**Background**

A university control laboratory teaches servo-pneumatics and parallel kinematics. It needs a floor-standing electro-pneumatic delta robot: compressed air drives three axes, which together move one small platform that always stays level. Students watch the axes work and write their own control from a PC. A small workshop with plain machines builds the robots, 20 a year.

**Goals**

- Carry 5 kg on the platform, at up to 0.65 m/s.
- Reach a working space at least 180 mm across and 60 mm high, with at least 170 mm of vertical travel on the centre line.
- Measure the position of every axis and pass it to a PC over USB.
- On a stop, an opened guard, or a loss of mains or air, hold the platform and its load. From full speed it may run on by 30 mm at most.
- Let a bystander free a trapped hand with no tool and no power. All trapped pressure must be gone within 10 s.

**Constraints**

- Fit a laboratory bay of 850 x 750 mm, 1,400 mm high.
- Weigh no more than 50 kg, so that two people can place it.
- Stand free on an uneven floor, and not tip on a 10 degree slope.
- Tool face to ISO 9409-1-31.5-4-M5.
- Supplies: 230 V mains, and dry air at 6 bar through an 8 mm tube.
- The laboratory puts a fence around the robot. Its two-channel stop contacts and outside reset button connect through an 8-pole M12 plug.
- Indoor use, in a heated room.
- The laboratory's technician services it with hand tools.

The designer's answer:

## What one axis has to lift

The payload, the platform and half the links come to about 6.1 kg, or 60 N. The load isn't shared evenly. With the platform 100 mm off centre toward one axis, the slopes of the links put three quarters of it, 45 N, on that axis. The carriage, the rod and the other half of two links add about 11 N. An acceleration of 1 g doubles the sum to 112 N.

The harder case is a platform jammed against something. Full thrust then goes through leaning links, and the guides take its sideways part.

## Upright slides, and what they beat

Three cylinders hang at 120 degrees, 240 mm from the centre. Each drives a carriage straight up and down, and a pair of equal links runs from each carriage to the platform. The pairs act as parallelograms and keep the platform level.

| Choice | Taken | Alternative | Why it loses |
|---|---|---|---|
| Motion | three fixed upright cylinders | X-Y-Z stack | cylinders and their tubes would ride on moving axes |
| | | cylinders on cranks | cylinders must swing; at 40 degrees a crank keeps only 77% of its lever |
| Links | 360 mm | 300 mm | the 180 x 60 mm space would need 225 mm of stroke; 360 mm needs 175 |
| Guide | two 12 mm shafts | the piston rod itself | 248 N sideways at 255 mm gives 373 MPa in a 12 mm rod and bends it over 6 mm |
| Valves | on-off poppets | proportional spools | a spool leaks across its lands, so the check valves alone would hold the load |
| Deck | 6 mm | 4 mm | it would yield in a full-speed end stop |

The stroke is 190 mm. At 100 mm off centre the carriages stand between 41 mm above and 89 mm below their centred height. That leaves 190 - 130 = 60 mm of height over a circle of 200 mm.

## A cylinder that only pushes and pulls

A 32 mm bore with a 12 mm rod gives 0.6 x 691 = 415 N up and 482 N down at 6 bar. After friction and back pressure I count on 70% of the lift, 290 N, against the 112 N needed. A 25 mm bore would also lift the load, but a shut column of air is as stiff as its area, and 32 mm gives 1.6 times as much.

The rod's coupling has an oblong eye and floats 1.5 mm each way on its pin, so cylinder and guide need not be exactly parallel.

With the platform jammed at the edge, full downward thrust pushes sideways with 482 x 285/220 = 624 N. Each shaft takes half. Over 257 mm between its supports that is 118 MPa at mid-span, and 0.5 mm of sag if the ends are taken as free. Two long ball bushings per carriage also carry the moment of an off-centre load.

Nitrile buffers inside the cylinder end the stroke on the rod's line. The carriage then still stands 5 mm from the shaft supports, and the buffer gives an estimated 3.3 mm in a full-speed run.

## Pins and joints

Lined rod ends sit 80 mm apart on 10 mm cross pins. A jam at the edge puts 394 N in each link, so a pin sees 394 x 26/97 = 106 MPa where it leaves the platform's lug. An end stop at full speed is estimated at 240 MPa, so the pins are hardened stainless steel.

A 100 mm sideways move tilts a 360 mm link by 16 degrees. Ground spacers beside each ball extend its sphere and allow 28.

## Frame and deck

Each column is a 120 x 40 mm T-slot profile. Its slots locate the shaft supports at any height. Three base arms meet at a milled hub. Under each column an 8 mm foot plate sets two feet 240 mm apart. If one foot takes the whole robot and its payload, 481 N, the plate bends with 481 x 60 = 29 N m and sees 68 MPa. The deck ties the column tops, carries the cylinders, and is the floor of the control box.

An end stop at full speed loads the deck with at most an estimated 2.2 kN. Between the column and the far side this bends it with 2,200 x 92 x 406/498 = 165 N m. A strip 200 mm wide, less the cylinder's hole, then sees 154 MPa, against a yield of about 193. The peak at the hole's edge and the fatigue of repeated stops are still to be worked out.

## Holding on air, and letting it go

Each chamber has one valve that fills and two that vent, because the exhaust sets the speed: 804 mm2 x 650 mm/s is 0.52 l/s. That makes 18 valves of 2 W, 36 W in all, on a 150 W supply.

A stop shuts all 18 and dumps the supply air. That air also holds open a check valve on each chamber, so these shut too, even when only the air fails. A two-channel relay cuts the valves' power, and closes again only on a reset.

The price is a charged machine. Each chamber therefore has a non-return valve into a brass pipe, and all three pipes end in one push-button vent on the rear panel. The platform sinks only while the button is held. A hand under it still bears 60 + 3 x 11 = 93 N, which the bystander must lift meanwhile; if a trial shows that one person can't, the button needs a catch.

## Tubes and wires

Nothing runs to a moving part. Six air tubes pass down through grommets in the deck to fixed port blocks. Position sensors lie on the columns and read a magnet in each carriage without contact; their leads climb in a slot. The controller passes the positions on by USB.

## Making twenty a year

No piece needs a mould or a die of its own.

| Pieces | Material | Process | What it asks of the shape |
|---|---|---|---|
| Columns, base arms | 6063-T6 profile | sawn, tapped | constant section |
| Hub, carriage, platform, shaft supports, manifolds | 6061-T6 | milled | corners a cutter can reach |
| Deck, lining, cover, connector panel | 5052-H32 | laser cut, some bent | flat blanks |
| Hub plate, hub covers, foot plates | S235 | laser cut; foot plates tapped | flat |
| Barrel, head, rod cap, piston | 6061-T6 | turned, part milled | round bodies |
| Piston rod, coupling | C45 | turned, milled | plated surfaces kept off the threads |
| Link rods, cross pins, ball spacers | stainless 420 | turned; pins and spacers hardened and ground | round |
| Port blocks, pipe unions | brass C360 | milled; turned | bar sizes |
| Pipe band | PA12 | powder printed | free |

Guide bushings, rod ends, valves, gauge, sensors, fittings, relay and power supply are bought.

## Assembly and service

Hub, arms and columns come first, then slot nuts, sensors and guides, then the deck. Pipes and leak-tested cylinders follow, then links set to one length on a jig, and last the box's contents and cover. The release button empties a cylinder before it comes out. With the cover off, its two tubes, neck nut and vacuum valve are undone, then two link joints and the coupling pin's two set screws, so that this pin can be drawn. The rod cap needs a pin spanner.

## Check against the brief

| Target | Verdict |
|---|---|
| 5 kg | met: 112 N needed at the worst edge, 290 N rated |
| 0.65 m/s | straight up and down: to be tested; it depends on the valves' real flow. Level, 90 mm off centre: missed, as a carriage needs 0.65 x 275/232 = 0.77 m/s; the vent valves, flow control and tube must pass 0.62 l/s, not 0.53, and the end stops must be worked out again for that speed |
| 180 x 60 mm space | met: 200 x 60 mm |
| 170 mm on the centre line | met: 190 mm |
| Level platform | to be tested: equal links keep it level, as far as the jig sets them alike |
| Position of each axis over USB | to be tested with the controller's software; the 200 mm sensors cover the 190 mm stroke |
| Hold on a stop, run-on of 30 mm | to be tested; estimate 10 to 20 mm for a stop. Nothing senses failing air: if the platform sinks too far before the check valves shut, a pressure switch must open the stop circuit |
| Release by hand within 10 s | no tool or power needed, with the button for the axes and a slide valve for a gripper; the time is to be tested, estimate 8 s for the axes. Missed for the air behind the check valves (see below) |
| 850 x 750 x 1,400 mm | met: about 745 x 657 x 1,253 mm over the feet and screw heads |
| 50 kg | met by estimate: 44 kg, 14 of it the columns |
| 10 degree slope | met by estimate: centre of mass about 740 mm up, tipping line 270 mm out, so 20 degrees |
| Uneven floor | met: the columns' six feet screw out by 14 mm, and their studs still fill the foot plates' 8 mm of thread and the lock nuts; the middle foot can't follow, and then hangs free |
| Tool face | met: four M5 on a 31.5 mm circle, 20 mm bore, 5 mm pin hole |
| 230 V, 6 bar, fence plug | met: 230 V power supply; 8 mm fitting on a regulator for 0.5 to 8 bar; 8-pole M12 socket |
| Indoor use | to be tested: warmth in the closed box, which has no vents |
| Hand-tool service | to be tested: room for a spanner at the neck nuts |

Weak spots that remain:

- **Tipping.** About 93 N at the top edge tips the robot. Each base arm has a 9 mm hole for a floor anchor, which is needed if the tool pushes on anything fixed. Laboratory equipment should withstand a fifth of its weight at the top, 86 N. Feet 90 mm apart, straight under the column, would put the tipping line 205 mm out and give way at 71 N, so each column's two feet stand 240 mm apart. The tipping line lies 270 mm out, and the limit is 432 x 270/1,253 = 93 N if the centre of mass lies in the middle; before release a pull of 86 N at the top, toward every side, must still confirm it.
- **Charged cylinders.** They stay under pressure after a stop, so the release button comes before any service. Nothing on a cylinder shows its pressure, so a gauge hangs under the rear brass pipe and faces the side where that button is; the three pipes are joined, and it reads them all. A non-return valve that sticks would hide its chamber from this gauge, so at zero, with the button held, each carriage must also move freely up and down by hand before a tube is undone. The button doesn't reach the 3 cm3 or so between each chamber's valves and its check valve. These pockets still need a bleed into the pipes; until then the vent valves' manual overrides empty them.
- **Gripper air.** The branch for a gripper keeps its air on a stop. The release button doesn't reach it, so the branch has a slide valve that shuts and vents it by hand, to free a hand caught in the gripper; the part it holds may then drop. This empties only a gripper whose own valve lets the air flow back, so no check valve may sit between them, and the time is to be tested with each gripper.
- **Own cylinder.** It matches no catalogue outline, so spares come from the workshop.

design.py (build123d, millimetres) builds the pieces and their assembly, and ends with product, the parts list, where each made piece names the folder of its shop programs. Its other words: bodies: what moves as one, the first standing still; joins: how the copies of a body hold; joints: a tree, each at 0 in the pose drawn; stops: copies that meet at the end of a range; loops: pins that close a linkage; cables: drawn only; order: each copy with the way it comes from, and how far; show: about six seconds of the product at work; carries: the load of its use; yearly: how many are made in a year; spec: the ratings, loads, sizes and flows of such a product; drives: what moves each axis; tools: tool points with their payload. Part 1 of 4:

FILE: design.py
"""Electro-pneumatic linear delta robot: three hanging air cylinders move a level platform through three pairs of links."""

import math
from dataclasses import dataclass
from functools import cache

from build123d import *


# An axis is laid out with y pointing from the centre to its column, and x along the column's face.
AXES = {"A": 0, "B": 120, "C": 240}  # rear, left, right

# Threads
PITCH = {3: 0.5, 4: 0.7, 5: 0.8, 6: 1.0, 8: 1.25}
CLEAR = {3: 3.4, 4: 4.5, 5: 5.5, 6: 6.6, 8: 9.0}
G18, G18_PITCH, G18_CORE, G18_STUD = 9.73, 0.907, 8.8, 5  # G1/8, ISO 228
FINE = 1.5  # pitch of the M16, M20 and M36 threads
LEAD_IN = 0.5

# T-slot profile, slot 8
PROFILE_T, SLOT_PITCH, CORE_D = 40, 30, 6.8
SLOT_W, LIP, CAVITY_W, CAVITY_DEPTH, SLOT_DEPTH, FLOOR_W = 8.2, 3, 16.5, 5.5, 9, 9.5
PROFILE_R = 2
VOID = [(4.95, 18.2), (4.95, 13.75), (9.5, 9.2), (13, 9.2), (13, 5.8), (9.2, 2)]  # a quarter of a chamber
CORNER_VOID, CORNER_WALL = (3, 8), 2  # the light series has hollow corners

# Frame
COLUMN_W, COLUMN_L, COLUMN_Y, COLUMN_Z = 120, 1100, 312, 20
COLUMN_MID = COLUMN_Y + PROFILE_T / 2
INNER, OUTER = SLOT_PITCH / 2, SLOT_PITCH * 1.5  # slots and cores
ARM_W, ARM_Z, ARM_TIP = 60, 48, 10.5
ARM_MID = ARM_Z + PROFILE_T / 2
KEY_HOLE = 6.5  # for the key that tightens an arm's screws
HUB_RIB, HUB_REACH, HUB_FILLET, HUB_SCREW_R = 15, 39, 8.5, 26
RIBS = [angle + 30 for angle in AXES.values()]
MITRE_TIP = HUB_RIB / 2 / math.sin(math.radians(60))
HUB_PLATE_D, HUB_PLATE_T, HUB_NUT_Y = 120, 4, 45
HUB_COVER_T, HUB_COVER_SCREW = 2, 3.8
CLEAT_W, CLEAT_L, CLEAT_SOLE, CLEAT_H, CLEAT_NOSE = 50, 34, 18, 14, 1.5
FLANGE_T = 6
FOOT_PLATE_T, FOOT_X, FOOT_D, FOOT_PAD, FOOT_TOP = 8, 120, 50, 7, 12  # feet this far out let the robot stand a pull of a fifth of its weight at the top
FOOT_STUD, MIDDLE_STUD, MIDDLE_FOOT_Y = 26, 44, 80
ANCHOR_Y = COLUMN_Y - 50  # where a site ties it down, an M8 floor anchor goes through each base arm, in the open and next to the cleat
SLOT_PLUG_L, HUB_PLUG_Y = 8, 32

# Control box
DECK_Z, LINING_T, DECK_T = COLUMN_Z + COLUMN_L, 1, 6  # a polished sheet under the plate that carries the load
FLOOR_T = LINING_T + DECK_T
DECK_TOP = DECK_Z + FLOOR_T
BOX_H, BOX_Y, BOX_SHORT, BOX_R, SKIN, BOX_PLAY = 130, 362, 210, 10, 1.5, 1
BOX_LONG_Y = BOX_Y / 2 + BOX_SHORT / 2 * math.sin(math.radians(60))
BOX_LONG = 2 * (BOX_Y * math.sin(math.radians(60)) - BOX_SHORT / 4)
WALL_H, WALL_RETURN = BOX_H - SKIN, 50  # the welded seams lie behind the side corners
POST_AF, POST_X, POST_Y = 10, 84, 334
POST_L = WALL_H - FLOOR_T
LAMP_Z, LAMP_PLAY = 45, 0.5
STOP_BUTTON, STOP_LAMP, READY_LAMP = (-180, 12, 16), (-154, 10, 14), (-135, 8, 12)  # x, thread, head
COVER_STUD = (-120, 90)  # earth stud in the left rear wall

# Cylinder: bore 32, rod 12, stroke 190
CYLINDER_Y, UP, DOWN = 240, 165, 25
BORE, ROD_D, BAR = 32, 12, 6
BARREL_D, BARREL_L = 42.4, 250  # a stock tube size
HEAD_D, HEAD_T, NECK_D, NECK_L = 84, 4, 20, 18
DRIVE_AF, DRIVE_L = 14, 7  # the hexagon on the neck, by which the head is tightened
BARREL_Z = DECK_Z - HEAD_T - BARREL_L
PLUG_D, PLUG_L, PLUG_GROOVE_D, PLUG_GROOVE_W = 36, 12, 33.8, 3  # M36 x 1.5
LAND_D, LAND_L, RELIEF_D, RELIEF_W = 37, 4, 36.2, 2.5
BORE_LEAD, ROD_LEAD = (0.6, 1.5), (0.7, 2)  # rise and length of the tapers that lead the seals' lips in
# The stroke ends on buffers inside cap and head, on the rod's line: NBR of 90 Shore A, 330 mm2 each.
# Full thrust sinks one by 1 mm; 7 kg at full speed (1.5 J) and full thrust by 3.3 mm, at 2.2 kN.
BUFFER_D, BUFFER_BORE, BUFFER_T, BUFFER_GAP = 28, 18, 10, 6  # the gap lets the air pass
POCKET_D, BUFFER_SEAT_D, BUFFER_SEAT_L = 31, 28.2, 1  # room for a buffer's bulge, and its seat
END_GAP, RECESS_L = 4, 8  # room for the piston and for its nut while a buffer gives
PORT_Z, PORT_FLAT, PORT_FLAT_L, PORT_TURN = 1097, 1, 18, -25  # the ports face the gap between column and pipe
CAP_D, CAP_H, CAP_PORT_Z, CAP_WAY_R, CAP_WAY_D, CAP_BORE = 48, 26, 18, 11.5, 4, 12.6
CAP_PIN_D, CAP_PIN_L, CAP_PIN_R = 4, 5, 17  # for a pin spanner
CAP_Z = BARREL_Z - CAP_H
ROD_SEAL_D, ROD_SEAL_W, ROD_SEAL_Z = 18, 4.5, 2.5
BUSH_D, BUSH_L, BUSH_PRESS, BUSH_BORE, BUSH_CHAMFER = 16, 16, 0.06, 12.2, 0.3  # the press and the rod's chrome take 0.08 of the play
PISTON_D, PISTON_H, PISTON_LAND, PISTON_BORE = 31.6, 18, 1.5, 8.1
CUP_D, CUP_W, BAND_D, BAND_W = 24, 3.5, 29, 4.2
SPIGOT_D, SPIGOT_L, SPIGOT_SEAL_D, SPIGOT_SEAL_W = 8, 30, 10.4, 2.1
PISTON_Z = BARREL_Z + PLUG_L + END_GAP + DOWN
LOWER_BUFFER_Z, UPPER_BUFFER_Z = PISTON_Z - DOWN - BUFFER_T, PISTON_Z + PISTON_H + UP
ROD_THREAD, ROD_PITCH, ROD_THREAD_L, ROD_Z = 10, 1.25, 22, 645  # M10 x 1.25, as on ISO 6432 cylinders
ROD_AF, ROD_FLAT_L = 10, 5  # spanner flats, which never reach the seal
ROD_L = PISTON_Z - ROD_Z
COUPLING_D, COUPLING_NOSE, COUPLING_FRONT, COUPLING_SHANK, COUPLING_H, COLLAR_D, COLLAR_H = 22, 11, 10.5, 16, 32, 20, 7
FLOAT = 1.5  # of the coupling on its pin, each way in x and y: the cylinder and the guide need not be parallel

# Guide and carriage
SHAFT_D, SHAFT_X, SHAFT_Y, SHAFT_CHAMFER = 12, SLOT_PITCH, 289, 1
BUSHING_D, BUSHING_L = 21, 57  # LM12LUU: its two ball cages in line carry the moment of a load off centre
CIRCLIP_D, CIRCLIP_W, CIRCLIP_SPAN, CIRCLIP_BORE, CIRCLIP_T = 20, 1.3, 46, 19.5, 1.2  # the bushing's grooves, for DIN 471 rings
CARRIAGE_W, CARRIAGE_D, CARRIAGE_MID, CARRIAGE_R = 108, 30, 620, 8.5
CARRIAGE_H = CIRCLIP_SPAN - 2 * CIRCLIP_W - 0.1
CARRIAGE_Z = CARRIAGE_MID - CARRIAGE_H / 2
FORK_GAP, FORK_W, NOSE_L, NOSE_STEP, NOSE_UNDER, NOSE_R = COUPLING_D + 2 * FLOAT, 46, 9, 22, 14, 6
SUPPORT_W, SUPPORT_BODY, SUPPORT_T, SUPPORT_NOSE, SUPPORT_R = 42, 20, 14, 14, 6
TONGUE_W, TONGUE_H = 8, 1.5  # a support is located by two tongues in the column's slots
OVERRUN = END_GAP + 1
LOWER_SUPPORT_Z = CARRIAGE_MID - BUSHING_L / 2 - DOWN - OVERRUN - SUPPORT_T
UPPER_SUPPORT_Z = CARRIAGE_MID + BUSHING_L / 2 + UP + OVERRUN
SHAFT_L = UPPER_SUPPORT_Z + SUPPORT_T - LOWER_SUPPORT_Z

# Position sensor: it lies on the column behind the carriage, and reads a magnet in its back without contact
SENSOR_X, SENSOR_Z = -INNER, CARRIAGE_MID + (UP - DOWN) / 2
SENSOR_W, SENSOR_T, SENSOR_L, SENSOR_EAR, SENSOR_EAR_T, SENSOR_LEAD_X = 20, 7, 216, 12, 2.5, 8
SENSOR_SCREW = (SENSOR_L + SENSOR_EAR) / 2
MAGNET_D, MAGNET_T = 8, 4

# Links and platform
LINK_L, PAIR, LINK_D, LINK_STUD, LINK_ENGAGED = 360, 80, 8, 23, 12
LINK_AF, LINK_FLAT_L, LINK_FLAT_GAP = 7, 10, 4  # spanner flats
PIN_D, PIN_PLAY, PIN_Z, PIN_END, PIN_CONE = 10, 0.04, 626, 8, 6
PIN_FLAT_L, PIN_FLAT_DEPTH = 5, 0.5  # the platform's set screw bears on this flat, between two rounded shoulders
PIN_FLAT = (PIN_D - PIN_PLAY) / 2 - PIN_FLAT_DEPTH
WIDE_WASHER = (18, 5.5, 2)  # ISO 7094, M5
BALL_D, BALL_W, BALL_BORE, EYE_D, EYE_W, EYE_SHANK, EYE_L, EYE_THREAD = 13, 8, 8, 24, 6, 12.5, 36, 16  # rod end ISO 12240-4, series E, size 8
# Two hardened spacers, ground to the ball's own sphere, carry it on from 38 to 56 degrees off its equator: the whole liner bears up to a tilt of 28 degrees.
# The working reach, 200 across, asks for 16; the strokes, run to their stops, for 26.
NECK_SPACER_D, NECK_SPACER_L, NECK_SPACER_BORE, SWING = 7.2, 3, 5.1, 28
SPACER_PLAY = 0.02  # off the spigot and off the sphere alike, so that a spacer never stands proud of its ball
JOINT_W = BALL_W + 2 * NECK_SPACER_L
PIN_L = PAIR - JOINT_W
LINK_ROD_L = LINK_L - 2 * (EYE_L - LINK_ENGAGED)
PLATFORM_D, PLATFORM_T, PLATFORM_TOP, PLATFORM_BEVEL, JOINT_Y = 100, 10, 8, 0.8, 55
LUG_W, LUG_L, LUG_UNDER, LUG_FILLET = 28, 17, 12, 2.1
BOSS_D, BOSS_UNDER, BOSS_BORE, TOOL_CIRCLE, TOOL_PIN_D = 40, 25, 20, 31.5, 5
REACH = CYLINDER_Y - JOINT_Y
LEAN = math.degrees(math.asin(REACH / LINK_L))
PLATFORM_Z = PIN_Z - math.sqrt(LINK_L**2 - REACH**2)

# Air feed: a tee for each chamber, on a brass pipe through which both bleed while the release button is held
PIPE_X, PIPE_D, PIPE_WALL, PIPE_SOCKET, SOLDER_GAP = 48, 12, 1, 8, 0.1
PIPE_BOSS_D, PIPE_BOSS_H = 18, 6  # the collar under the upper tee
BLOCK_IN, BLOCK_OUT, BLOCK_FRONT, BLOCK_R, BLOCK_H, BLOCK_WAY_Y, BLOCK_WAY_D = -14, 12, -13, 9, 20, 13, 4
BLOCK_BACK = COLUMN_Y - SHAFT_Y
# A bleed valve's cavity is stepped: M8 x 1, a core that its O-ring passes freely, and beyond the riser a 30 degree lead-in to a seat reamed 6 H7.
BLEED_THREAD, BLEED_PITCH, BLEED_THREAD_L, BLEED_CORE_L = 8, 1, 7.5, 17.5
BLEED_LEAD_D, BLEED_SEAT_D, BLEED_DEPTH = 6.7, 6, 24
BLEED_RING, BLEED_RING_AT, BLEED_GROOVE_W = (4.5, 1), 20.5, 1.4  # the O-ring is squeezed by a quarter
UPPER_BLOCK_Z, LOWER_BLOCK_Z = 1064, 844
GLAND_H, GLAND_GRIP = 24, 17
PIPE_Z = LOWER_BLOCK_Z + BLOCK_H / 2 + GLAND_H - GLAND_GRIP
PIPE_L = UPPER_BLOCK_Z - BLOCK_H / 2 - PIPE_BOSS_H + PIPE_SOCKET - PIPE_Z
UNION_D, UNION_AF, UNION_BORE, UNION_HEAD, UNION_SPIGOT = 19, 20, 6, 10, GLAND_GRIP + 1
UNION_Z = UPPER_BLOCK_Z + BLOCK_H / 2 + GLAND_H - GLAND_GRIP
UNION_L = DECK_TOP + 2 + UNION_HEAD - UNION_Z
SEAL_L, SEAL_W, SEAL_T, SEAL_X, SEAL_BORE = 62, 28, 2, 12, 18.3  # the collar where the pipe enters the deck
STRAP_END = COLUMN_MID - SHAFT_Y + 8
BAND_OD, BAND_H, BAND_Z, BAND_TAB, BAND_TUBE = 24, 28, 908, 16, (7, 16)
FLOW_INLET, FLOW_TILT = 20, 10
PILOT_D, TUBE_D, MAIN_D, FITTING_L, ELBOW_L = 4, 6, 8, 18, 14
GROMMET_HOLE, GROMMETS = 10, [(76, 310), (76, 325), (0, 302)]  # upper tube, lower tube, sensor's lead
EXHAUST_AT = (-76, 305)  # each manifold blows out under the deck, beside its column

# Inside the box
MANIFOLD_L, MANIFOLD_W, MANIFOLD_H, MANIFOLD_Y = 124, 56, 25, 186
GALLERY_D, GALLERY_Z, GALLERY_PITCH, VALVE_PORT = 8, 9, 18, 3
MANIFOLD_SCREWS = [(-55, -9), (55, 9)]
VALVE_W, VALVE_L, VALVE_BODY, VALVE_H, VALVE_SCREW = 15, 38, 14, 52, 15.5
VALVES = [(side * x, way * GALLERY_PITCH / 2) for side in (-1, 1) for x, way in ((8, -1), (24, 1), (40, 1))]  # each chamber: fill, vent, vent; the exhaust sets the speed
DISTRIBUTOR_AF, DISTRIBUTOR_H, DISTRIBUTOR_SCREW_R = 45, 20, 14
DISTRIBUTOR_PORTS, DISTRIBUTOR_SCREWS = [30, 90, 210, 330], [150, 270]
BOARD_T, SPACER_H = 1.6, 25
DRIVER_SIZE, DRIVER_HOLES, DRIVER_Y = (110, 50), (100, 40), 110
DRIVER_VALVE_Y, DRIVER_BUS, DRIVER_SENSOR = 18, (-16, -15), (32, -17)
CONTROLLER_SIZE, CONTROLLER_HOLES = (100, 100), (88, 88)
CONTROLLER_BUS = {"A": (0, 41), "B": (-41, 3), "C": (41, -12)}
CONTROLLER_POWER, CONTROLLER_RELAY, CONTROLLER_FRONT, CONTROLLER_DUMP, CONTROLLER_USB = (4, -42), (24, -43), (-22, -43), (28, 42), (46, 19)
CONTROLLER_CHANNELS, CONTROLLER_GUARD, CONTROLLER_RESET, CONTROLLER_TOOL = (-22, -19), (-22, -8), (-14, 3), (-26, 33)
PANEL_TURN, PANEL_W, PANEL_H, PANEL_T, PANEL_FOOT = -60, 260, 100, 2, 26
PANEL_Y = BOX_LONG_Y - SKIN - BOX_PLAY
PANEL_SCREWS, PANEL_SCREW_Y = (-90, 90), 17
NOTCH_W, NOTCH_H = PANEL_W - 8, 96
INLET, PANEL_EXHAUST, ROCKER, USB = (70, 18), (-70, 18), (105, 40), (-38, 30)
GUARD, RESET, TOOL, RELEASE = (-105, 46), (-70, 46), (38, 30), (112, 72)
RELEASE_NECK = 12
INLET_D, SOCKET_D, RESET_BUTTON, ROCKER_CUT, USB_CUT, USB_SCREWS = 14, 16, (12, 16), (13.1, 19.4), (13, 12), 13
# The filter-regulator hangs outside the panel, where its bowl is seen, drained and taken off.
REGULATOR, REGULATOR_Z, REGULATOR_SCREWS, GAUGE_D = 40, 72, [(-15, 57), (15, 57)], 24
DUMP_Y, DUMP_SIZE, DUMP_SCREWS = 190, (42, 30, 25), [(-16.5, -10.5), (16.5, 10.5)]
RAIL_L, RAIL_Y, RAIL_W, RAIL_H, RAIL_SCREW = 184, -212, 35, 7.5, 85  # EN 60715 top-hat rail
RAIL_UNITS = {"clamp": 6, "earth": 6, "neutral": 6, "fuse": 8, "supply": 105, "relay": 23, "clamp 2": 6}
RAIL_X = {name: sum(list(RAIL_UNITS.values())[:k]) + w / 2 - sum(RAIL_UNITS.values()) / 2 for k, (name, w) in enumerate(RAIL_UNITS.items())}
CORD_AT, CORD_D, GLAND_THREAD, EARTHS = (-175, 190), 6, 16, [(-190, 85), (-207, 85)]
TOOTHED_WASHER, LUG_T = (8, 4.3, 0.6), 0.8  # DIN 6798, M4, as pressed
PLUG_AT, PLUG_TILT = (-173, 216, 301), 25

ON = (Align.CENTER, Align.CENTER, Align.MIN)
UNDER = (Align.CENTER, Align.CENTER, Align.MAX)
X, Y, Z = Vector(1, 0, 0), Vector(0, 1, 0), Vector(0, 0, 1)


# ---------------------------------------------------------------- features that many pieces share
@dataclass(frozen=True)
class Bore:
    """A drilled hole from a point, with its thread, its lead-in and the drill's point."""

    at: tuple
    along: Vector
    d: float
    depth: float
    tap: float = 0
    pitch: float = 0
    tap_depth: float = 0
    point: float = 118
    mouth: float = 0
    reamed: bool = False


def tapped(at, along, size, depth, through=False, point=118):
    """A coarse metric thread; a blind one is drilled two pitches deeper."""
    pitch = PITCH[size]
    return Bore(tuple(at), along, round(size - pitch + 0.01, 1), depth if through else depth + 2 * pitch, size, pitch, depth, 180 if through else point)


def port(at, along, depth=9, point=118):
    """A G1/8 air port."""
    return Bore(tuple(at), along, G18_CORE, depth, G18, G18_PITCH, 7, point)


def through(at, along, d, depth, mouth=0, reamed=False):
    return Bore(tuple(at), along, d, depth, point=180, mouth=mouth, reamed=reamed)


def drill(bores):
    """Cuts holes in the part that is being built."""
    for b in bores:
        rim = [(b.tap / 2, 0), (b.tap / 2, b.tap_depth), (b.d / 2, b.tap_depth)] if b.tap else [(b.d / 2 + b.mouth, 0), (b.d / 2, b.mouth)]
        tip = b.depth + b.d / 2 / math.tan(math.radians(b.point / 2))
        corners = [(0, 0), *rim, (b.d / 2, b.depth), (0, round(tip, 6))]
        corners = corners[:-3] + corners[-1:] if b.tap and b.tap_depth == b.depth else corners
        revolve(at(b.at, b.along) * Rot(0, 0, 50) * turned(corners), Axis(b.at, b.along), mode=Mode.SUBTRACT)


def at(point, up=Z, x=None):
    """A place whose z points along up."""
    return Plane(tuple(point), x_dir=x, z_dir=up).location


def face(corners):
    return Face(Wire.make_polygon(list(dict.fromkeys(corners))))


def turned(corners):
    """A half section of (radius, z) corners, ready to revolve about Z."""
    return Plane.XZ * face(corners)


def ring(outer, inner, height, z=0):
    return turned([(inner / 2, z), (outer / 2, z), (outer / 2, z + height), (inner / 2, z + height)])


def hexagon(across, z=0):
    with BuildSketch(Plane.XY.offset(z)) as sketch:
        RegularPolygon(across / 2, 6, major_radius=False)
    return sketch.sketch


def polar(radius, angle, z=0):
    return Vector(radius, 0, z).rotate(Axis.Z, angle)


def about(angle, x, y, z=0):
    return Vector(x, y, z).rotate(Axis.Z, angle)


def corners_of(size):
    return [(i * size[0] / 2, j * size[1] / 2) for i in (-1, 1) for j in (-1, 1)]


def flats(across, z, length):
    """Cuts two spanner flats, square to y, on the round part that is being built."""
    with Locations(*[(0, side * across, z) for side in (-1, 1)]):
        Box(2 * across, across, length, align=ON, mode=Mode.SUBTRACT)


def near(sketch, points):
    """The sketch's corners at these points."""
    return [sketch.vertices().sort_by_distance((*tuple(p)[:2], 0))[0] for p in points]


# ---------------------------------------------------------------- frame
def slot_outline():
    """A T-slot whose mouth lies on y = 0 and opens toward +y."""
    half = [(SLOT_W / 2, 1), (SLOT_W / 2, -LIP), (CAVITY_W / 2, -LIP), (CAVITY_W / 2, -CAVITY_DEPTH), (FLOOR_W / 2, -SLOT_DEPTH)]
    return [(-x, y) for x, y in half] + half[::-1]


@cache
def profile(width):
    """The section of a T-slot profile, centred, its width along x."""
    count = width // SLOT_PITCH
    half = [(x, -y) for x, y in VOID] + VOID[::-1]
    with BuildSketch() as section:
        RectangleRounded(width, PROFILE_T, PROFILE_R)
        for turn, reach, slots in ((0, PROFILE_T, count), (180, PROFILE_T, count), (90, width, 1), (270, width, 1)):
            with Locations(*[Rot(0, 0, turn) * Pos((k - (slots - 1) / 2) * SLOT_PITCH, reach / 2) for k in range(slots)]):
                Polygon(*slot_outline(), align=None, mode=Mode.SUBTRACT)
        with GridLocations(SLOT_PITCH, 0, count, 1):
            Circle(CORE_D / 2, mode=Mode.SUBTRACT)
        with GridLocations(SLOT_PITCH, 0, count - 1, 1):
            Polygon(*half, *[(-x, -y) for x, y in half], align=None, mode=Mode.SUBTRACT)
        with GridLocations(width - 2 * CORNER_WALL - CORNER_VOID[0], PROFILE_T - 2 * CORNER_WALL - CORNER_VOID[1], 2, 2):
            RectangleRounded(*CORNER_VOID, 1, mode=Mode.SUBTRACT)
    return section.sketch


CORES = (-OUTER, -INNER, INNER, OUTER)
COLUMN_BORES = [
    *[tapped((x, 0, COLUMN_L), -Z, 8, 24) for x in CORES],
    *[tapped((x, 0, 0), Z, 8, 22) for x in (-INNER, INNER)],
    *[through((x, PROFILE_T / 2 - SLOT_DEPTH, ARM_MID - COLUMN_Z), -Y, KEY_HOLE, PROFILE_T - 2 * SLOT_DEPTH) for x in (-INNER, INNER)],
]


def make_column():
    with BuildPart() as column:
        extrude(profile(COLUMN_W), COLUMN_L)
        drill(COLUMN_BORES)
    return column.part


ARM_BORES = [tapped((x, COLUMN_Y, 0), -Y, 8, 21) for x in (-INNER, INNER)]
ANCHOR_HOLE = through((0, ANCHOR_Y, PROFILE_T / 2), -Z, CLEAR[8], PROFILE_T)


def arm_point():
    """The arm's inner end, seen from above: two mitres that lie against the hub's ribs."""
    slope = math.tan(math.radians(30))
    half = [((ARM_TIP - MITRE_TIP) / slope, ARM_TIP), (ARM_W / 2, MITRE_TIP + ARM_W / 2 * slope)]
    return [(-x, y) for x, y in half[::-1]] + half


def make_base_arm():
    with BuildPart() as arm:
        extrude(Plane.XZ * profile(ARM_W), COLUMN_Y, dir=Y)
        with BuildSketch():
            Polygon((-ARM_W / 2, 0), (ARM_W / 2, 0), *arm_point()[::-1], align=None)
        extrude(amount=PROFILE_T, both=True, mode=Mode.SUBTRACT)
        drill([*ARM_BORES, ANCHOR_HOLE])
    return arm.part


CLEAT_SEATS = [through((x, -CLEAT_L, -CLEAT_H / 2), Y, 10, CLEAT_L - FLANGE_T) for x in (-INNER, INNER)]
CLEAT_BORES = [through((x, -FLANGE_T, -CLEAT_H / 2), Y, CLEAR[5], FLANGE_T) for x in (-INNER, INNER)]
CLEAT_SIDE = [(0, 0), (-CLEAT_L, 0), (-CLEAT_L, -CLEAT_NOSE), (-CLEAT_SOLE, -CLEAT_H), (0, -CLEAT_H)]


def make_arm_cleat():
    """The ledge on a column that a base arm stands on."""
    with BuildPart() as cleat:
        with BuildSketch(Plane.YZ):
            Polygon(*CLEAT_SIDE, align=None)
        extrude(amount=CLEAT_W / 2, both=True)
        drill(CLEAT_SEATS + CLEAT_BORES)
    return cleat.part


HUB_BORES = [tapped(polar(HUB_SCREW_R, rib), Z, 5, 14) for rib in RIBS]
HUB_COVER_BORES = [tapped(about(rib, HUB_REACH, side * HUB_COVER_SCREW, PROFILE_T / 2), -polar(1, rib), 3, 7) for rib in RIBS for side in (-1, 1)]


def hub_outline():
    with BuildSketch() as star:
        with PolarLocations(0, 3, RIBS[0]):
            Rectangle(HUB_REACH, HUB_RIB, align=(Align.MIN, Align.CENTER))
        fillet(near(star, [polar(MITRE_TIP, rib + 60) for rib in RIBS]), HUB_FILLET)
    return star.sketch


def make_hub():
    with BuildPart() as hub:
        extrude(hub_outline(), PROFILE_T)
        drill(HUB_BORES + HUB_COVER_BORES)
    return hub.part


HUB_NUTS = [(angle, x) for angle in AXES.values() for x in (-INNER, INNER)]


def make_hub_plate():
    with BuildPart() as plate:
        with BuildSketch():
            Circle(HUB_PLATE_D / 2)
            with Locations(*[polar(HUB_SCREW_R, rib) for rib in RIBS], *[about(angle, x, HUB_NUT_Y) for angle, x in HUB_NUTS]):
                Circle(CLEAR[5] / 2, mode=Mode.SUBTRACT)
        extrude(amount=HUB_PLATE_T)
    return plate.part


def make_hub_cover():
    """The strip that closes the corner between two base arms."""
    with BuildPart() as strip:
        with BuildSketch():
            RectangleRounded(PROFILE_T, HUB_RIB, 1)
            with GridLocations(0, 2 * HUB_COVER_SCREW, 1, 2):
                Circle(CLEAR[3] / 2, mode=Mode.SUBTRACT)
        extrude(amount=HUB_COVER_T)
    return strip.part


FOOT_TAPS = [tapped((x, 0, FOOT_PLATE_T), -Z, 8, FOOT_PLATE_T, through=True) for x in (-FOOT_X, FOOT_X)]


def make_foot_plate():
    """It reaches out on both sides of a column, and carries its two feet."""
    with BuildPart() as plate:
        with BuildSketch():
            SlotOverall(2 * FOOT_X + PROFILE_T, PROFILE_T)
            with Locations((-INNER, 0), (INNER, 0)):
                Circle(CLEAR[8] / 2, mode=Mode.SUBTRACT)
        extrude(amount=FOOT_PLATE_T)
        drill(FOOT_TAPS)
    return plate.part


# ---------------------------------------------------------------- control box
def box_outline(inset):
    """The box seen from above, so far inside its outer faces."""
    with BuildSketch() as plan:
        half = BOX_SHORT / 2 - inset * math.tan(math.radians(30))
        Polygon(*[tuple(about(angle, x, BOX_Y - inset))[:2] for angle in AXES.values() for x in (half, -half)], align=None)
        fillet(plan.vertices(), BOX_R + SKIN - inset)
    return plan.sketch


def on_axes(*points):
    return [about(angle, x, y) for angle in AXES.values() for x, y in points]


POSTS = on_axes((-POST_X, POST_Y), (POST_X, POST_Y))
DRIVER_SPACERS = on_axes(*[(x, DRIVER_Y + y) for x, y in corners_of(DRIVER_HOLES)])
SPACERS = DRIVER_SPACERS + [Vector(p) for p in corners_of(CONTROLLER_HOLES)]
DECK_HOLES = {
    CLEAR[8]: on_axes(*[(x, COLUMN_MID) for x in CORES]),
    CLEAR[5]: POSTS,
    NECK_D + 1: on_axes((0, CYLINDER_Y), (PIPE_X, SHAFT_Y)),
    GROMMET_HOLE: on_axes(*GROMMETS),
    INLET_D + 0.5: on_axes(EXHAUST_AT),
}
DECK_M4 = [
    *on_axes(*[(x, MANIFOLD_Y + y) for x, y in MANIFOLD_SCREWS]),
    *[polar(DISTRIBUTOR_SCREW_R, angle) for angle in DISTRIBUTOR_SCREWS],
    *[about(PANEL_TURN, x, PANEL_Y - PANEL_SCREW_Y) for x in PANEL_SCREWS],
    *[about(PANEL_TURN, x, DUMP_Y + y) for x, y in DUMP_SCREWS],
    Vector(-RAIL_SCREW, RAIL_Y),
    Vector(RAIL_SCREW, RAIL_Y),
    *map(Vector, EARTHS),
]
DECK_BORES = [tapped(p + Z * DECK_T, -Z, size, DECK_T, through=True) for size, points in ((4, DECK_M4), (3, SPACERS)) for p in points]
DECK_BORES.append(Bore((*CORD_AT, DECK_T), -Z, GLAND_THREAD - FINE, DECK_T, GLAND_THREAD, FINE, DECK_T, 180))


def deck_blank(holes=DECK_HOLES):
    with BuildSketch() as blank:
        add(box_outline(SKIN + BOX_PLAY))
        for d, points in holes.items():
            with Locations(*points):
                Circle(d / 2, mode=Mode.SUBTRACT)
    return blank.sketch


def make_deck():
    with BuildPart() as deck:
        extrude(deck_blank(), DECK_T)
        drill(DECK_BORES)
    return deck.part


def make_deck_lining():
    """The bright underside of the box; it closes the deck's tapped holes."""
    with BuildPart() as lining:
        extrude(deck_blank(DECK_HOLES | {GLAND_THREAD + 1: [CORD_AT]}), LINING_T)
    return lining.part


def front_zone():
    """All of the box's wall that belongs to its front piece."""
    along = BOX_LONG / 2 - WALL_RETURN
    right = [about(PANEL_TURN, along, BOX_LONG_Y - 20), about(PANEL_TURN, along, BOX_LONG_Y + 20), Vector(2 * BOX_Y, 0), Vector(BOX_Y, -2 * BOX_Y)]
    return face([(-p.X, p.Y) for p in right] + [(p.X, p.Y) for p in right[::-1]])


def make_cover_front():
    with BuildPart() as wall:
        with BuildSketch():
            add(box_outline(0))
            add(box_outline(SKIN), mode=Mode.SUBTRACT)
            add(front_zone(), mode=Mode.INTERSECT)
        extrude(amount=WALL_H, dir=Z)
        drill([through((x, -BOX_LONG_Y, LAMP_Z), Y, d + LAMP_PLAY, SKIN) for x, d, _ in (STOP_BUTTON, STOP_LAMP, READY_LAMP)])
    return wall.part


STUD_HOLE = through(about(-PANEL_TURN, COVER_STUD[0], BOX_LONG_Y, COVER_STUD[1]), about(-PANEL_TURN, 0, -1), 4, SKIN)


def make_cover_rear():
    with BuildPart() as wall:
        with BuildSketch():
            add(box_outline(0))
            add(box_outline(SKIN), mode=Mode.SUBTRACT)
            add(front_zone(), mode=Mode.SUBTRACT)
        extrude(amount=WALL_H, dir=Z)
        with Locations(Rot(0, 0, PANEL_TURN) * Pos(0, BOX_LONG_Y)):  # the notch for the connector panel
            Box(NOTCH_W, 4 * SKIN, NOTCH_H, align=ON, mode=Mode.SUBTRACT)
        drill([STUD_HOLE])
    return wall.part


def make_cover_top():
    with BuildPart() as top:
        with BuildSketch():
            add(box_outline(0))
            with Locations(*POSTS):
                Circle(CLEAR[5] / 2, mode=Mode.SUBTRACT)
        extrude(amount=SKIN)
    return top.part


POST_BORES = [tapped((0, 0, POST_L), -Z, 5, 13), tapped((0, 0, 0), Z, 5, 13)]


def make_cover_post():
    with BuildPart() as post:
        extrude(hexagon(POST_AF), POST_L)
        drill(POST_BORES)
    return post.part


def panel_cutouts():
    """The connector panel's openings, seen from inside: x along the wall, y up."""
    with BuildSketch() as cuts:
        threads = [(INLET, INLET_D), (PANEL_EXHAUST, INLET_D), (GUARD, SOCKET_D), (TOOL, SOCKET_D), (RESET, RESET_BUTTON[0]), (RELEASE, RELEASE_NECK)]
        rounds = [(p, d + LAMP_PLAY) for p, d in threads] + [(p, CLEAR[4]) for p in REGULATOR_SCREWS]
        for at, d in rounds + [((USB[0], USB[1] + side * USB_SCREWS), CLEAR[3]) for side in (-1, 1)]:
            with Locations(at):
                Circle(d / 2)
        for at, size in ((ROCKER, ROCKER_CUT), (USB, USB_CUT)):
            with Locations(at):
                Rectangle(*size)
    return cuts.sketch


def make_connector_panel():
    """Its outer face lies on y = 0, its foot on z = 0."""
    with BuildPart() as panel:
        with BuildSketch(Plane.YZ) as side:
            Polygon((0, 0), (0, PANEL_H), (-PANEL_T, PANEL_H), (-PANEL_T, PANEL_T), (-PANEL_FOOT, PANEL_T), (-PANEL_FOOT, 0), align=None)
            fillet(near(side, [(0, 0)]), 2 * PANEL_T)
            fillet(near(side, [(-PANEL_T, PANEL_T)]), PANEL_T)
        extrude(amount=PANEL_W / 2, both=True)
        extrude(Plane.XZ * panel_cutouts(), PANEL_T, dir=-Y, mode=Mode.SUBTRACT)
        drill([through((x, -PANEL_SCREW_Y, 0), Z, CLEAR[4], PANEL_T) for x in PANEL_SCREWS])
    return panel.part


# ---------------------------------------------------------------- cylinder
BARREL_PORT = Bore((0, BARREL_D / 2 - PORT_FLAT, PORT_Z - BARREL_Z), -Y, G18_CORE, 6, G18, G18_PITCH, 6, 180)


def make_barrel():
    """Its bore is honed to H8. Its port, like the cap's, is milled on a master thread, so that any cap stops within 10 degrees of it."""
    end = [(LAND_D / 2 + LEAD_IN, 0), (LAND_D / 2, LEAD_IN), (LAND_D / 2, LAND_L), (PLUG_D / 2, LAND_L), (PLUG_D / 2, PLUG_L), (RELIEF_D / 2, PLUG_L)]
    end += [(RELIEF_D / 2, PLUG_L + RELIEF_W), (BORE / 2 + BORE_LEAD[0], PLUG_L + RELIEF_W), (BORE / 2, PLUG_L + RELIEF_W + BORE_LEAD[1])]
    with BuildPart() as barrel:
        revolve(turned([(BARREL_D / 2, 0), (BARREL_D / 2, BARREL_L), *[(r, BARREL_L - z) for r, z in end], *end[::-1]]), Axis.Z)
        with Locations(BARREL_PORT.at):
            Box(BARREL_D, BARREL_D, PORT_FLAT_L, align=(Align.CENTER, Align.MIN, Align.CENTER), mode=Mode.SUBTRACT)
        drill([BARREL_PORT])
    return barrel.part


def plug_side(z, way):
    """The threaded plug of head and cap, from its shoulder at z: O-ring groove, thread, lead-in."""
    corners = [(PLUG_GROOVE_D / 2, 0), (PLUG_GROOVE_D / 2, PLUG_GROOVE_W), (PLUG_D / 2, PLUG_GROOVE_W), (PLUG_D / 2, PLUG_L - 1), (PLUG_D / 2 - 1, PLUG_L)]
    return [(r, z + way * h) for r, h in corners]


NECK_RELIEF_D, NECK_RELIEF_W = 17.8, 3
HEAD_NOSE_Z, HEAD_TOP = UPPER_BUFFER_Z + BUFFER_T - BUFFER_SEAT_L - DECK_Z, NECK_L + DRIVE_L
HEAD_WAY = Bore((0, 0, HEAD_TOP), -Z, 4.2, HEAD_TOP - HEAD_NOSE_Z - RECESS_L + 1, 5, PITCH[5], 7)  # for the vacuum valve


def make_cylinder_head():
    """The flange lies under z = 0; the M20 x 1.5 neck passes through the deck, and the nose carries the upper buffer."""
    nose = [(POCKET_D / 2, HEAD_NOSE_Z), (POCKET_D / 2, -HEAD_T - PLUG_L)]
    flange = [(HEAD_D / 2 - LEAD_IN, -HEAD_T), (HEAD_D / 2, LEAD_IN - HEAD_T), (HEAD_D / 2, 0)]
    neck = [(NECK_RELIEF_D / 2, 0), (NECK_RELIEF_D / 2, NECK_RELIEF_W), (NECK_D / 2, NECK_RELIEF_W), (NECK_D / 2, NECK_L - 1), (NECK_D / 2 - 1, NECK_L)]
    with BuildPart() as head:
        revolve(turned([(0, HEAD_NOSE_Z), *nose, *plug_side(-HEAD_T, -1)[::-1], *flange, *neck, (0, NECK_L)]), Axis.Z)
        extrude(hexagon(DRIVE_AF, NECK_L), DRIVE_L)
        drill([through((0, 0, HEAD_NOSE_Z), Z, BUFFER_SEAT_D, BUFFER_SEAT_L), through((0, 0, HEAD_NOSE_Z), Z, BUFFER_BORE, RECESS_L), HEAD_WAY])
    return head.part


CAP_TOP, CAP_FLOOR = CAP_H + PLUG_L, LOWER_BUFFER_Z - CAP_Z
CAP_PORT = port((0, CAP_D / 2 - PORT_FLAT, CAP_PORT_Z), -Y, 13, 180)
CAP_WAY = Bore((0, CAP_WAY_R, CAP_FLOOR), -Z, CAP_WAY_D, CAP_FLOOR - CAP_PORT_Z)
CAP_PINS = [Bore((side * CAP_PIN_R, 0, 0), Z, CAP_PIN_D, CAP_PIN_L) for side in (-1, 1)]


def make_rod_cap():
    outside = [(CAP_D / 2 - LEAD_IN, 0), (CAP_D / 2, LEAD_IN), (CAP_D / 2, CAP_H), *plug_side(CAP_H, 1)]
    pocket = [(POCKET_D / 2, CAP_TOP), (POCKET_D / 2, CAP_FLOOR + BUFFER_SEAT_L), (BUFFER_SEAT_D / 2, CAP_FLOOR + BUFFER_SEAT_L), (BUFFER_SEAT_D / 2, CAP_FLOOR)]
    seat = [(BUSH_D / 2 + LEAD_IN, CAP_FLOOR), (BUSH_D / 2, CAP_FLOOR - LEAD_IN), (BUSH_D / 2, CAP_FLOOR - BUSH_L), (CAP_BORE / 2, CAP_FLOOR - BUSH_L)]
    with BuildPart() as cap:
        revolve(turned([(CAP_BORE / 2, 0), *outside, *pocket, *seat]), Axis.Z)
        revolve(ring(ROD_SEAL_D, ROD_D, ROD_SEAL_W, ROD_SEAL_Z), Axis.Z, mode=Mode.SUBTRACT)
        with Locations(CAP_PORT.at):
            Box(CAP_D, CAP_D, 2 * CAP_D, align=(Align.CENTER, Align.MIN, Align.CENTER), mode=Mode.SUBTRACT)
        drill([CAP_PORT, CAP_WAY, *CAP_PINS])
    return cap.part


def make_buffer():
    """Its gap faces the port."""
    with BuildPart() as buffer:
        with BuildSketch():
            Circle(BUFFER_D / 2)
            Circle(BUFFER_BORE / 2, mode=Mode.SUBTRACT)
            Rectangle(BUFFER_GAP, BUFFER_D, align=(Align.CENTER, Align.MIN), mode=Mode.SUBTRACT)
        extrude(amount=BUFFER_T)
    return buffer.part


def make_rod_bush():
    with BuildPart() as bush:
        revolve(ring(BUSH_D + BUSH_PRESS, BUSH_BORE, BUSH_L), Axis.Z)
        chamfer(bush.edges().filter_by(GeomType.CIRCLE).group_by(SortBy.RADIUS)[-1], BUSH_CHAMFER)
    return bush.part


CUP_Z = (PISTON_LAND, PISTON_H - PISTON_LAND - CUP_W)
GUIDE_RING_Z = (PISTON_H - BAND_W) / 2


def make_piston():
    with BuildPart() as piston:
        revolve(ring(PISTON_D, PISTON_BORE, PISTON_H), Axis.Z)
        chamfer(piston.edges().filter_by(GeomType.CIRCLE).group_by(SortBy.RADIUS)[-1], LEAD_IN)
        for d, width, z in ((CUP_D, CUP_W, CUP_Z[0]), (BAND_D, BAND_W, GUIDE_RING_Z), (CUP_D, CUP_W, CUP_Z[1])):
            revolve(ring(BORE, d, width, z), Axis.Z, mode=Mode.SUBTRACT)
        drill([through((0, 0, PISTON_H), -Z, SPIGOT_SEAL_D, SPIGOT_SEAL_W)])
    return piston.part


ROD_RELIEF_D, SPIGOT_THREAD_L = 8.2, 11


def make_piston_rod():
    """The stud for the coupling is at z = 0; the shoulder at the far end carries the piston."""
    stud = [(ROD_THREAD / 2 - 1, 0), (ROD_THREAD / 2, 1), (ROD_THREAD / 2, ROD_THREAD_L - RELIEF_W), (ROD_RELIEF_D / 2, ROD_THREAD_L - RELIEF_W), (ROD_RELIEF_D / 2, ROD_THREAD_L)]
    body = [(ROD_D / 2 - ROD_LEAD[0], ROD_THREAD_L), (ROD_D / 2, ROD_THREAD_L + ROD_LEAD[1]), (ROD_D / 2, ROD_L)]
    spigot = SPIGOT_D / 2
    with BuildPart() as rod:
        revolve(turned([(0, 0), *stud, *body, (spigot, ROD_L), (spigot, ROD_L + SPIGOT_L - 0.8), (spigot - 0.8, ROD_L + SPIGOT_L), (0, ROD_L + SPIGOT_L)]), Axis.Z)
        flats(ROD_AF, ROD_THREAD_L, ROD_FLAT_L)
    return rod.part


COUPLING_THREAD = Bore((0, 0, COUPLING_H), -Z, 8.8, 18, ROD_THREAD, ROD_PITCH, 15.5)
COUPLING_SCREW = tapped((0, -COUPLING_FRONT, 0), Y, 5, COUPLING_FRONT - FLOAT, through=True)  # the eye is greased through it
COUPLING_END_R = 5


def coupling_eye():
    """An oblong: it holds the cross pin closely along the stroke, and lets it float across."""
    with BuildSketch(Plane.YZ) as eye:
        SlotCenterToCenter(2 * FLOAT, PIN_D)
    return eye.sketch


def make_rod_coupling():
    """The floating joint between rod and carriage; its eye lies on the x axis."""
    collar = COUPLING_H - COLLAR_H
    body = [(COUPLING_D / 2, -COUPLING_NOSE), (COUPLING_D / 2, COUPLING_NOSE), (COUPLING_SHANK / 2, COUPLING_NOSE), (COUPLING_SHANK / 2, collar)]
    body += [(COLLAR_D / 2, collar), (COLLAR_D / 2, COUPLING_H - LEAD_IN), (COLLAR_D / 2 - LEAD_IN, COUPLING_H)]
    with BuildPart() as coupling:
        revolve(turned([(0, -COUPLING_NOSE), *body, (0, COUPLING_H)]), Axis.Z)
        fillet(coupling.edges().group_by(Axis.Z)[0], COUPLING_END_R)
        with Locations((0, -COUPLING_FRONT)):
            Box(COUPLING_D, COUPLING_D, 2 * COUPLING_H, align=(Align.CENTER, Align.MAX, Align.CENTER), mode=Mode.SUBTRACT)
        extrude(coupling_eye(), COUPLING_D, both=True, mode=Mode.SUBTRACT)
        drill([COUPLING_THREAD, COUPLING_SCREW])
    return coupling.part


# ---------------------------------------------------------------- guide and carriage
def make_guide_shaft():
    with BuildPart() as shaft:
        Cylinder(SHAFT_D / 2, SHAFT_L, align=ON)
        chamfer(shaft.edges().filter_by(GeomType.CIRCLE), SHAFT_CHAMFER)
    return shaft.part


SUPPORT_PLAY = 0.03
SUPPORT_SEAT = through((0, 0, SUPPORT_T), -Z, SHAFT_D + SUPPORT_PLAY, SUPPORT_T, LEAD_IN, reamed=True)
SUPPORT_BORES = [
    tapped((0, -SUPPORT_NOSE, SUPPORT_T / 2), Y, 5, SUPPORT_NOSE - 5, through=True),
    *[through((x, BLOCK_BACK + TONGUE_H, SUPPORT_T / 2), -Y, CLEAR[5], FLANGE_T + TONGUE_H) for x in (-INNER, INNER)],
]


def support_outline():
    with BuildSketch() as plan:
        with Locations((0, BLOCK_BACK)):
            Rectangle(SUPPORT_W, FLANGE_T, align=(Align.CENTER, Align.MAX))
            Rectangle(SUPPORT_BODY, BLOCK_BACK + SUPPORT_NOSE, align=(Align.CENTER, Align.MAX))
        with Locations((-INNER, BLOCK_BACK), (INNER, BLOCK_BACK)):
            Rectangle(TONGUE_W, TONGUE_H, align=(Align.CENTER, Align.MIN))
        fillet(plan.vertices().group_by(Axis.Y)[0], SUPPORT_R)
    return plan.sketch


def make_shaft_support():
    with BuildPart() as support:
        extrude(support_outline(), SUPPORT_T)
        drill([SUPPORT_SEAT, *SUPPORT_BORES])
    return support.part


EYE_Y, EYE_Z = CYLINDER_Y - SHAFT_Y, PIN_Z - CARRIAGE_Z
CHEEK_X = (FORK_GAP + FORK_W) / 4
CARRIAGE_SEATS = [through((x, 0, CARRIAGE_H), -Z, BUSHING_D, CARRIAGE_H, LEAD_IN, reamed=True) for x in (-SHAFT_X, SHAFT_X)]
CARRIAGE_TAPS = [tapped((x, EYE_Y, CARRIAGE_H), -Z, 5, CARRIAGE_H - EYE_Z - 3, through=True) for x in (-CHEEK_X, CHEEK_X)]
MAGNET_SEAT = Bore((SENSOR_X, CARRIAGE_D / 2, CARRIAGE_H / 2), -Y, MAGNET_D + 0.1, MAGNET_T)
CARRIAGE_EYE = through((FORK_W / 2, EYE_Y, EYE_Z), -X, PIN_D, FORK_W, LEAD_IN, reamed=True)

def carriage_outline():
    """A block for the two bushings, and a fork for the rod coupling."""
    with BuildSketch() as plan:
        RectangleRounded(CARRIAGE_W, CARRIAGE_D, 1)
        Rectangle(FORK_W, NOSE_L - EYE_Y, align=(Align.CENTER, Align.MAX))
        with Locations((0, EYE_Y + NOSE_STEP + 5)):
            Rectangle(FORK_GAP, -EYE_Y, align=(Align.CENTER, Align.MAX), mode=Mode.SUBTRACT)
        roots = [(side * FORK_W / 2, -CARRIAGE_D / 2) for side in (-1, 1)] + [(side * FORK_GAP / 2, EYE_Y + NOSE_STEP + 5) for side in (-1, 1)]
        fillet(near(plan, roots), CARRIAGE_R)
    return plan.sketch


def make_carriage():
    nose, heel = EYE_Y - NOSE_L, EYE_Y + NOSE_STEP
    with BuildPart() as carriage:
        extrude(carriage_outline(), CARRIAGE_H)
        with BuildSketch(Plane.YZ) as side:
            Polygon((CARRIAGE_D, 0), (CARRIAGE_D, CARRIAGE_H), (nose, CARRIAGE_H), (nose, NOSE_UNDER), (heel, NOSE_UNDER), (heel, 0), align=None)
            fillet(near(side, [(nose, CARRIAGE_H), (nose, NOSE_UNDER), (heel, 0)]), NOSE_R)
        extrude(amount=CARRIAGE_W, both=True, mode=Mode.INTERSECT)
        drill([*CARRIAGE_SEATS, *CARRIAGE_TAPS, CARRIAGE_EYE, MAGNET_SEAT])
    return carriage.part


# ---------------------------------------------------------------- links and platform
PIN_BORES = [tapped((0, 0, side * PIN_L / 2), -side * Z, 5, 13) for side in (1, -1)]


def make_cross_pin():
    """It sets the spacing of a pair of links. Its flat faces -y: down on the platform, toward the grease hole on the carriage."""
    half = [(PIN_END / 2, PIN_L / 2), ((PIN_D - PIN_PLAY) / 2, PIN_L / 2 - PIN_CONE)]
    with BuildPart() as pin:
        revolve(turned([(0, PIN_L / 2), *half, *[(r, -z) for r, z in half[::-1]], (0, -PIN_L / 2)]), Axis.Z)
        with BuildSketch(Plane.YZ):
            with Locations((-PIN_FLAT, 0)):
                RectangleRounded(PIN_D, PIN_FLAT_L, PIN_FLAT_DEPTH, align=(Align.MAX, Align.CENTER))
        extrude(amount=PIN_D, both=True, mode=Mode.SUBTRACT)
        drill(PIN_BORES)
    return pin.part


NECK_SPIGOT_D, NECK_SPIGOT_L, SPACER_SPHERE = BALL_BORE - SPACER_PLAY, BALL_W / 2 - 0.2, (BALL_D - SPACER_PLAY) / 2


def make_ball_spacer():
    """A slice of the ball's sphere with a neck. Its shoulder, on z = 0, bears on the ball; its spigot centres it in the ball's bore."""
    with BuildPart() as spacer:
        with BuildSketch(Plane.XZ):
            with Locations((0, -BALL_W / 2)):
                Circle(SPACER_SPHERE)
            Rectangle(BALL_D, NECK_SPACER_L, align=Align.MIN, mode=Mode.INTERSECT)
            Rectangle(NECK_SPACER_D / 2, NECK_SPACER_L, align=Align.MIN)
            Rectangle(NECK_SPIGOT_D / 2, NECK_SPIGOT_L, align=(Align.MIN, Align.MAX))
            Rectangle(NECK_SPACER_BORE, BALL_D, mode=Mode.SUBTRACT)
        revolve(axis=Axis.Z)
    return spacer.part


LINK_CHAMFER, LINK_FLAT_Z = 0.9, LINK_ROD_L / 2 - LINK_STUD - LINK_FLAT_GAP - LINK_FLAT_L


def make_link_rod():
    """Both ends are threaded M8, the lower one left-handed: turning the rod by its flats sets the link's length."""
    with BuildPart() as rod:
        Cylinder(LINK_D / 2, LINK_ROD_L)
        chamfer(rod.edges().filter_by(GeomType.CIRCLE), LINK_CHAMFER)
        flats(LINK_AF, LINK_FLAT_Z, LINK_FLAT_L)
    return rod.part


PLATFORM_UNDER = PLATFORM_TOP - PLATFORM_T
PLATFORM_BORE = through((0, 0, -BOSS_UNDER), Z, BOSS_BORE, PLATFORM_TOP + BOSS_UNDER, LEAD_IN, reamed=True)
PLATFORM_EYES = [through(about(angle, LUG_W / 2, JOINT_Y), about(angle, -1, 0), PIN_D, LUG_W, LEAD_IN, reamed=True) for angle in AXES.values()]
PLATFORM_TAPS = [tapped(p - Z * LUG_UNDER, Z, 5, LUG_UNDER - 3, through=True) for p in on_axes((0, JOINT_Y))]
TOOL_TAPS = [tapped(polar(TOOL_CIRCLE / 2, 45 + 90 * k, -BOSS_UNDER), Z, 5, 10) for k in range(4)]
TOOL_PIN = Bore((TOOL_CIRCLE / 2, 0, -BOSS_UNDER), Z, TOOL_PIN_D, 8, reamed=True)
LUG_END = JOINT_Y + PLATFORM_TOP


def lug_outlines():
    with BuildSketch() as lugs:
        with PolarLocations(LUG_END - LUG_L / 2, 3, 90):
            RectangleRounded(LUG_L, LUG_W, 1)
    return lugs.sketch


def platform_outline():
    root = math.sqrt((PLATFORM_D / 2) ** 2 - (LUG_W / 2) ** 2)
    with BuildSketch() as plan:
        Circle(PLATFORM_D / 2)
        add(lug_outlines())
        fillet(near(plan, on_axes((-LUG_W / 2, root), (LUG_W / 2, root))), LUG_FILLET)
    return plan.sketch


def make_platform():
    """z = 0 is the plane of its three cross pins."""
    with BuildPart() as platform:
        extrude(Plane.XY.offset(PLATFORM_UNDER) * platform_outline(), PLATFORM_T, dir=Z)
        extrude(Plane.XY.offset(PLATFORM_UNDER) * lug_outlines(), LUG_UNDER + PLATFORM_UNDER, dir=-Z)
        Cylinder(BOSS_D / 2, BOSS_UNDER, align=UNDER)
        chamfer(platform.edges().group_by(Axis.Z)[0], LEAD_IN)
        chamfer(platform.edges().group_by(Axis.Z)[-1], PLATFORM_BEVEL)
        drill([PLATFORM_BORE, *PLATFORM_EYES, *PLATFORM_TAPS, *TOOL_TAPS, TOOL_PIN])
    return platform.part


# ---------------------------------------------------------------- air feed and bleed pipe
BLOCK_RISER = through((0, 0, BLOCK_H / 2), -Z, G18_CORE, BLOCK_H)
BLOCK_ENDS = [Bore((0, 0, side * BLOCK_H / 2), -side * Z, G18_CORE, 6.4, G18, G18_PITCH, 6.4, 180) for side in (1, -1)]  # for the gland, and for the plug
BLOCK_SOCKET = through((0, 0, -BLOCK_H / 2 - PIPE_BOSS_H), Z, PIPE_D + SOLDER_GAP, PIPE_SOCKET)
BLEED_CORE = Bore((0, BLOCK_FRONT, 0), Y, BLEED_THREAD - BLEED_PITCH, BLEED_CORE_L, BLEED_THREAD, BLEED_PITCH, BLEED_THREAD_L, 180)  # it crosses the riser
BLEED_SEAT = Bore(BLEED_CORE.at, Y, BLEED_SEAT_D, BLEED_DEPTH, point=140, reamed=True)  # its point ends in the air way
BLEED_LEAD_L = (BLEED_LEAD_D - BLEED_SEAT_D) / 2 / math.tan(math.radians(30))
STRAP_BORE = through((BLOCK_OUT + FLANGE_T, COLUMN_MID - SHAFT_Y, 0), -X, CLEAR[5], FLANGE_T)


def block_ports(strap):
    out = BLOCK_OUT + FLANGE_T
    return [
        through((out, BLOCK_WAY_Y, 0), -X, BLOCK_WAY_D, out - BLOCK_IN),
        port((out, BLOCK_WAY_Y, 0), -X, 8.5),
        port((BLOCK_IN, BLOCK_WAY_Y, 0), X, 8.5),
        *[STRAP_BORE] * strap,
    ]


def block_outline(strap, corner=0):
    """A port block, with the pipe on its origin; the upper one has a strap to the column's side slot, with a radius in its corner until that is squared."""
    with BuildSketch() as plan:
        with Locations((BLOCK_IN, BLOCK_FRONT)):
            Rectangle(BLOCK_OUT + FLANGE_T - BLOCK_IN, BLOCK_BACK - BLOCK_FRONT, align=Align.MIN)
        fillet(plan.vertices().group_by(Axis.Y)[0], BLOCK_R)
        if strap:
            with Locations((BLOCK_OUT, BLOCK_BACK)):
                Rectangle(FLANGE_T, STRAP_END - BLOCK_BACK, align=Align.MIN)
            if corner:
                fillet(near(plan, [(BLOCK_OUT, BLOCK_BACK)]), corner)
    return plan.sketch


def port_block(strap):
    """A tee: the chamber's air crosses it, and passes a non-return valve into the pipe when that is vented."""
    with BuildPart() as block:
        extrude(block_outline(strap), BLOCK_H / 2, both=True)
        if strap:
            Cylinder(PIPE_BOSS_D / 2, BLOCK_H / 2 + PIPE_BOSS_H, align=UNDER)
        drill([BLOCK_RISER, BLOCK_ENDS[0], BLOCK_SOCKET if strap else BLOCK_ENDS[1], BLEED_CORE, BLEED_SEAT, *block_ports(strap)])
        with Locations(at((0, BLOCK_FRONT + BLEED_CORE_L, 0), Y)):
            Cone(BLEED_LEAD_D / 2, BLEED_SEAT_D / 2, BLEED_LEAD_L, align=ON, mode=Mode.SUBTRACT)
    return block.part


def make_upper_port_block():
    return port_block(True)


def make_lower_port_block():
    return port_block(False)


def make_bleed_pipe():
    """Soldered into the upper block, it carries the lower one."""
    with BuildPart() as pipe:
        revolve(ring(PIPE_D, PIPE_D - 2 * PIPE_WALL, PIPE_L), Axis.Z)
    return pipe.part


UNION_PORT = port((0, 0, UNION_L), -Z)


def make_pipe_union():
    """It leads the pipe on through the deck, which it doesn't touch; the end of its spigot lies on z = 0."""
    body = [(PIPE_D / 2 - LEAD_IN, 0), (PIPE_D / 2, LEAD_IN), (PIPE_D / 2, UNION_SPIGOT), (UNION_D / 2 - LEAD_IN, UNION_SPIGOT), (UNION_D / 2, UNION_SPIGOT + LEAD_IN), (UNION_D / 2, UNION_L)]
    with BuildPart() as union:
        revolve(turned([(0, 0), *body, (0, UNION_L)]), Axis.Z)
        extrude(hexagon(UNION_AF, UNION_L), -UNION_HEAD)
        drill([through((0, 0, 0), Z, UNION_BORE, UNION_L), UNION_PORT])
    return union.part


def make_deck_seal():
    """It closes the deck's hole, and is stretched over the pipe union."""
    with BuildPart() as seal:
        with BuildSketch():
            with Locations((SEAL_X, 0)):
                SlotOverall(SEAL_L, SEAL_W)
            Circle(SEAL_BORE / 2, mode=Mode.SUBTRACT)
        extrude(amount=SEAL_T)
    return seal.part


def make_pipe_band():
    """It steadies the pipe and the long air tube, and is screwed to an inner slot."""
    screw = INNER - PIPE_X
    with BuildPart() as band:
        with BuildSketch() as plan:
            Circle(BAND_OD / 2)
            Rectangle(BAND_OD, BLOCK_BACK, align=(Align.CENTER, Align.MIN))
            Circle(PIPE_D / 2 + 0.2, mode=Mode.SUBTRACT)
            with Locations(BAND_TUBE):
                Circle(TUBE_D / 2 + 0.4, mode=Mode.SUBTRACT)
        extrude(amount=BAND_H)
        with Locations((0, BLOCK_BACK, BAND_H)):
            with Locations((-BAND_OD / 2, 0)):
                Box(8 - screw - BAND_OD / 2, FLANGE_T, BAND_TAB, align=Align.MAX)
        drill([through((screw, BLOCK_BACK, BAND_H - BAND_TAB / 2), -Y, CLEAR[5], FLANGE_T)])
    return band.part


# ---------------------------------------------------------------- valve manifolds and air distributor
ENDS = [(side * MANIFOLD_L / 2, -side * X) for side in (-1, 1)]
GALLERIES = {-GALLERY_PITCH: -1, 0: 5, GALLERY_PITCH: -1}  # supply, chambers, exhaust, and how far short of the middle each is drilled from both ends
MANIFOLD_SIDE_BORES = [
    *[Bore((x, y, GALLERY_Z), way, GALLERY_D, MANIFOLD_L / 2 - short) for x, way in ENDS for y, short in GALLERIES.items()],
    *[port((x, y, GALLERY_Z), way) for x, way in ENDS for y in GALLERIES],
    port((0, -MANIFOLD_W / 2, GALLERY_Z), Y, 10.5),
]
VALVE_SCREWS = [(x, y + side * VALVE_SCREW) for x, y in VALVES for side in (-1, 1)]
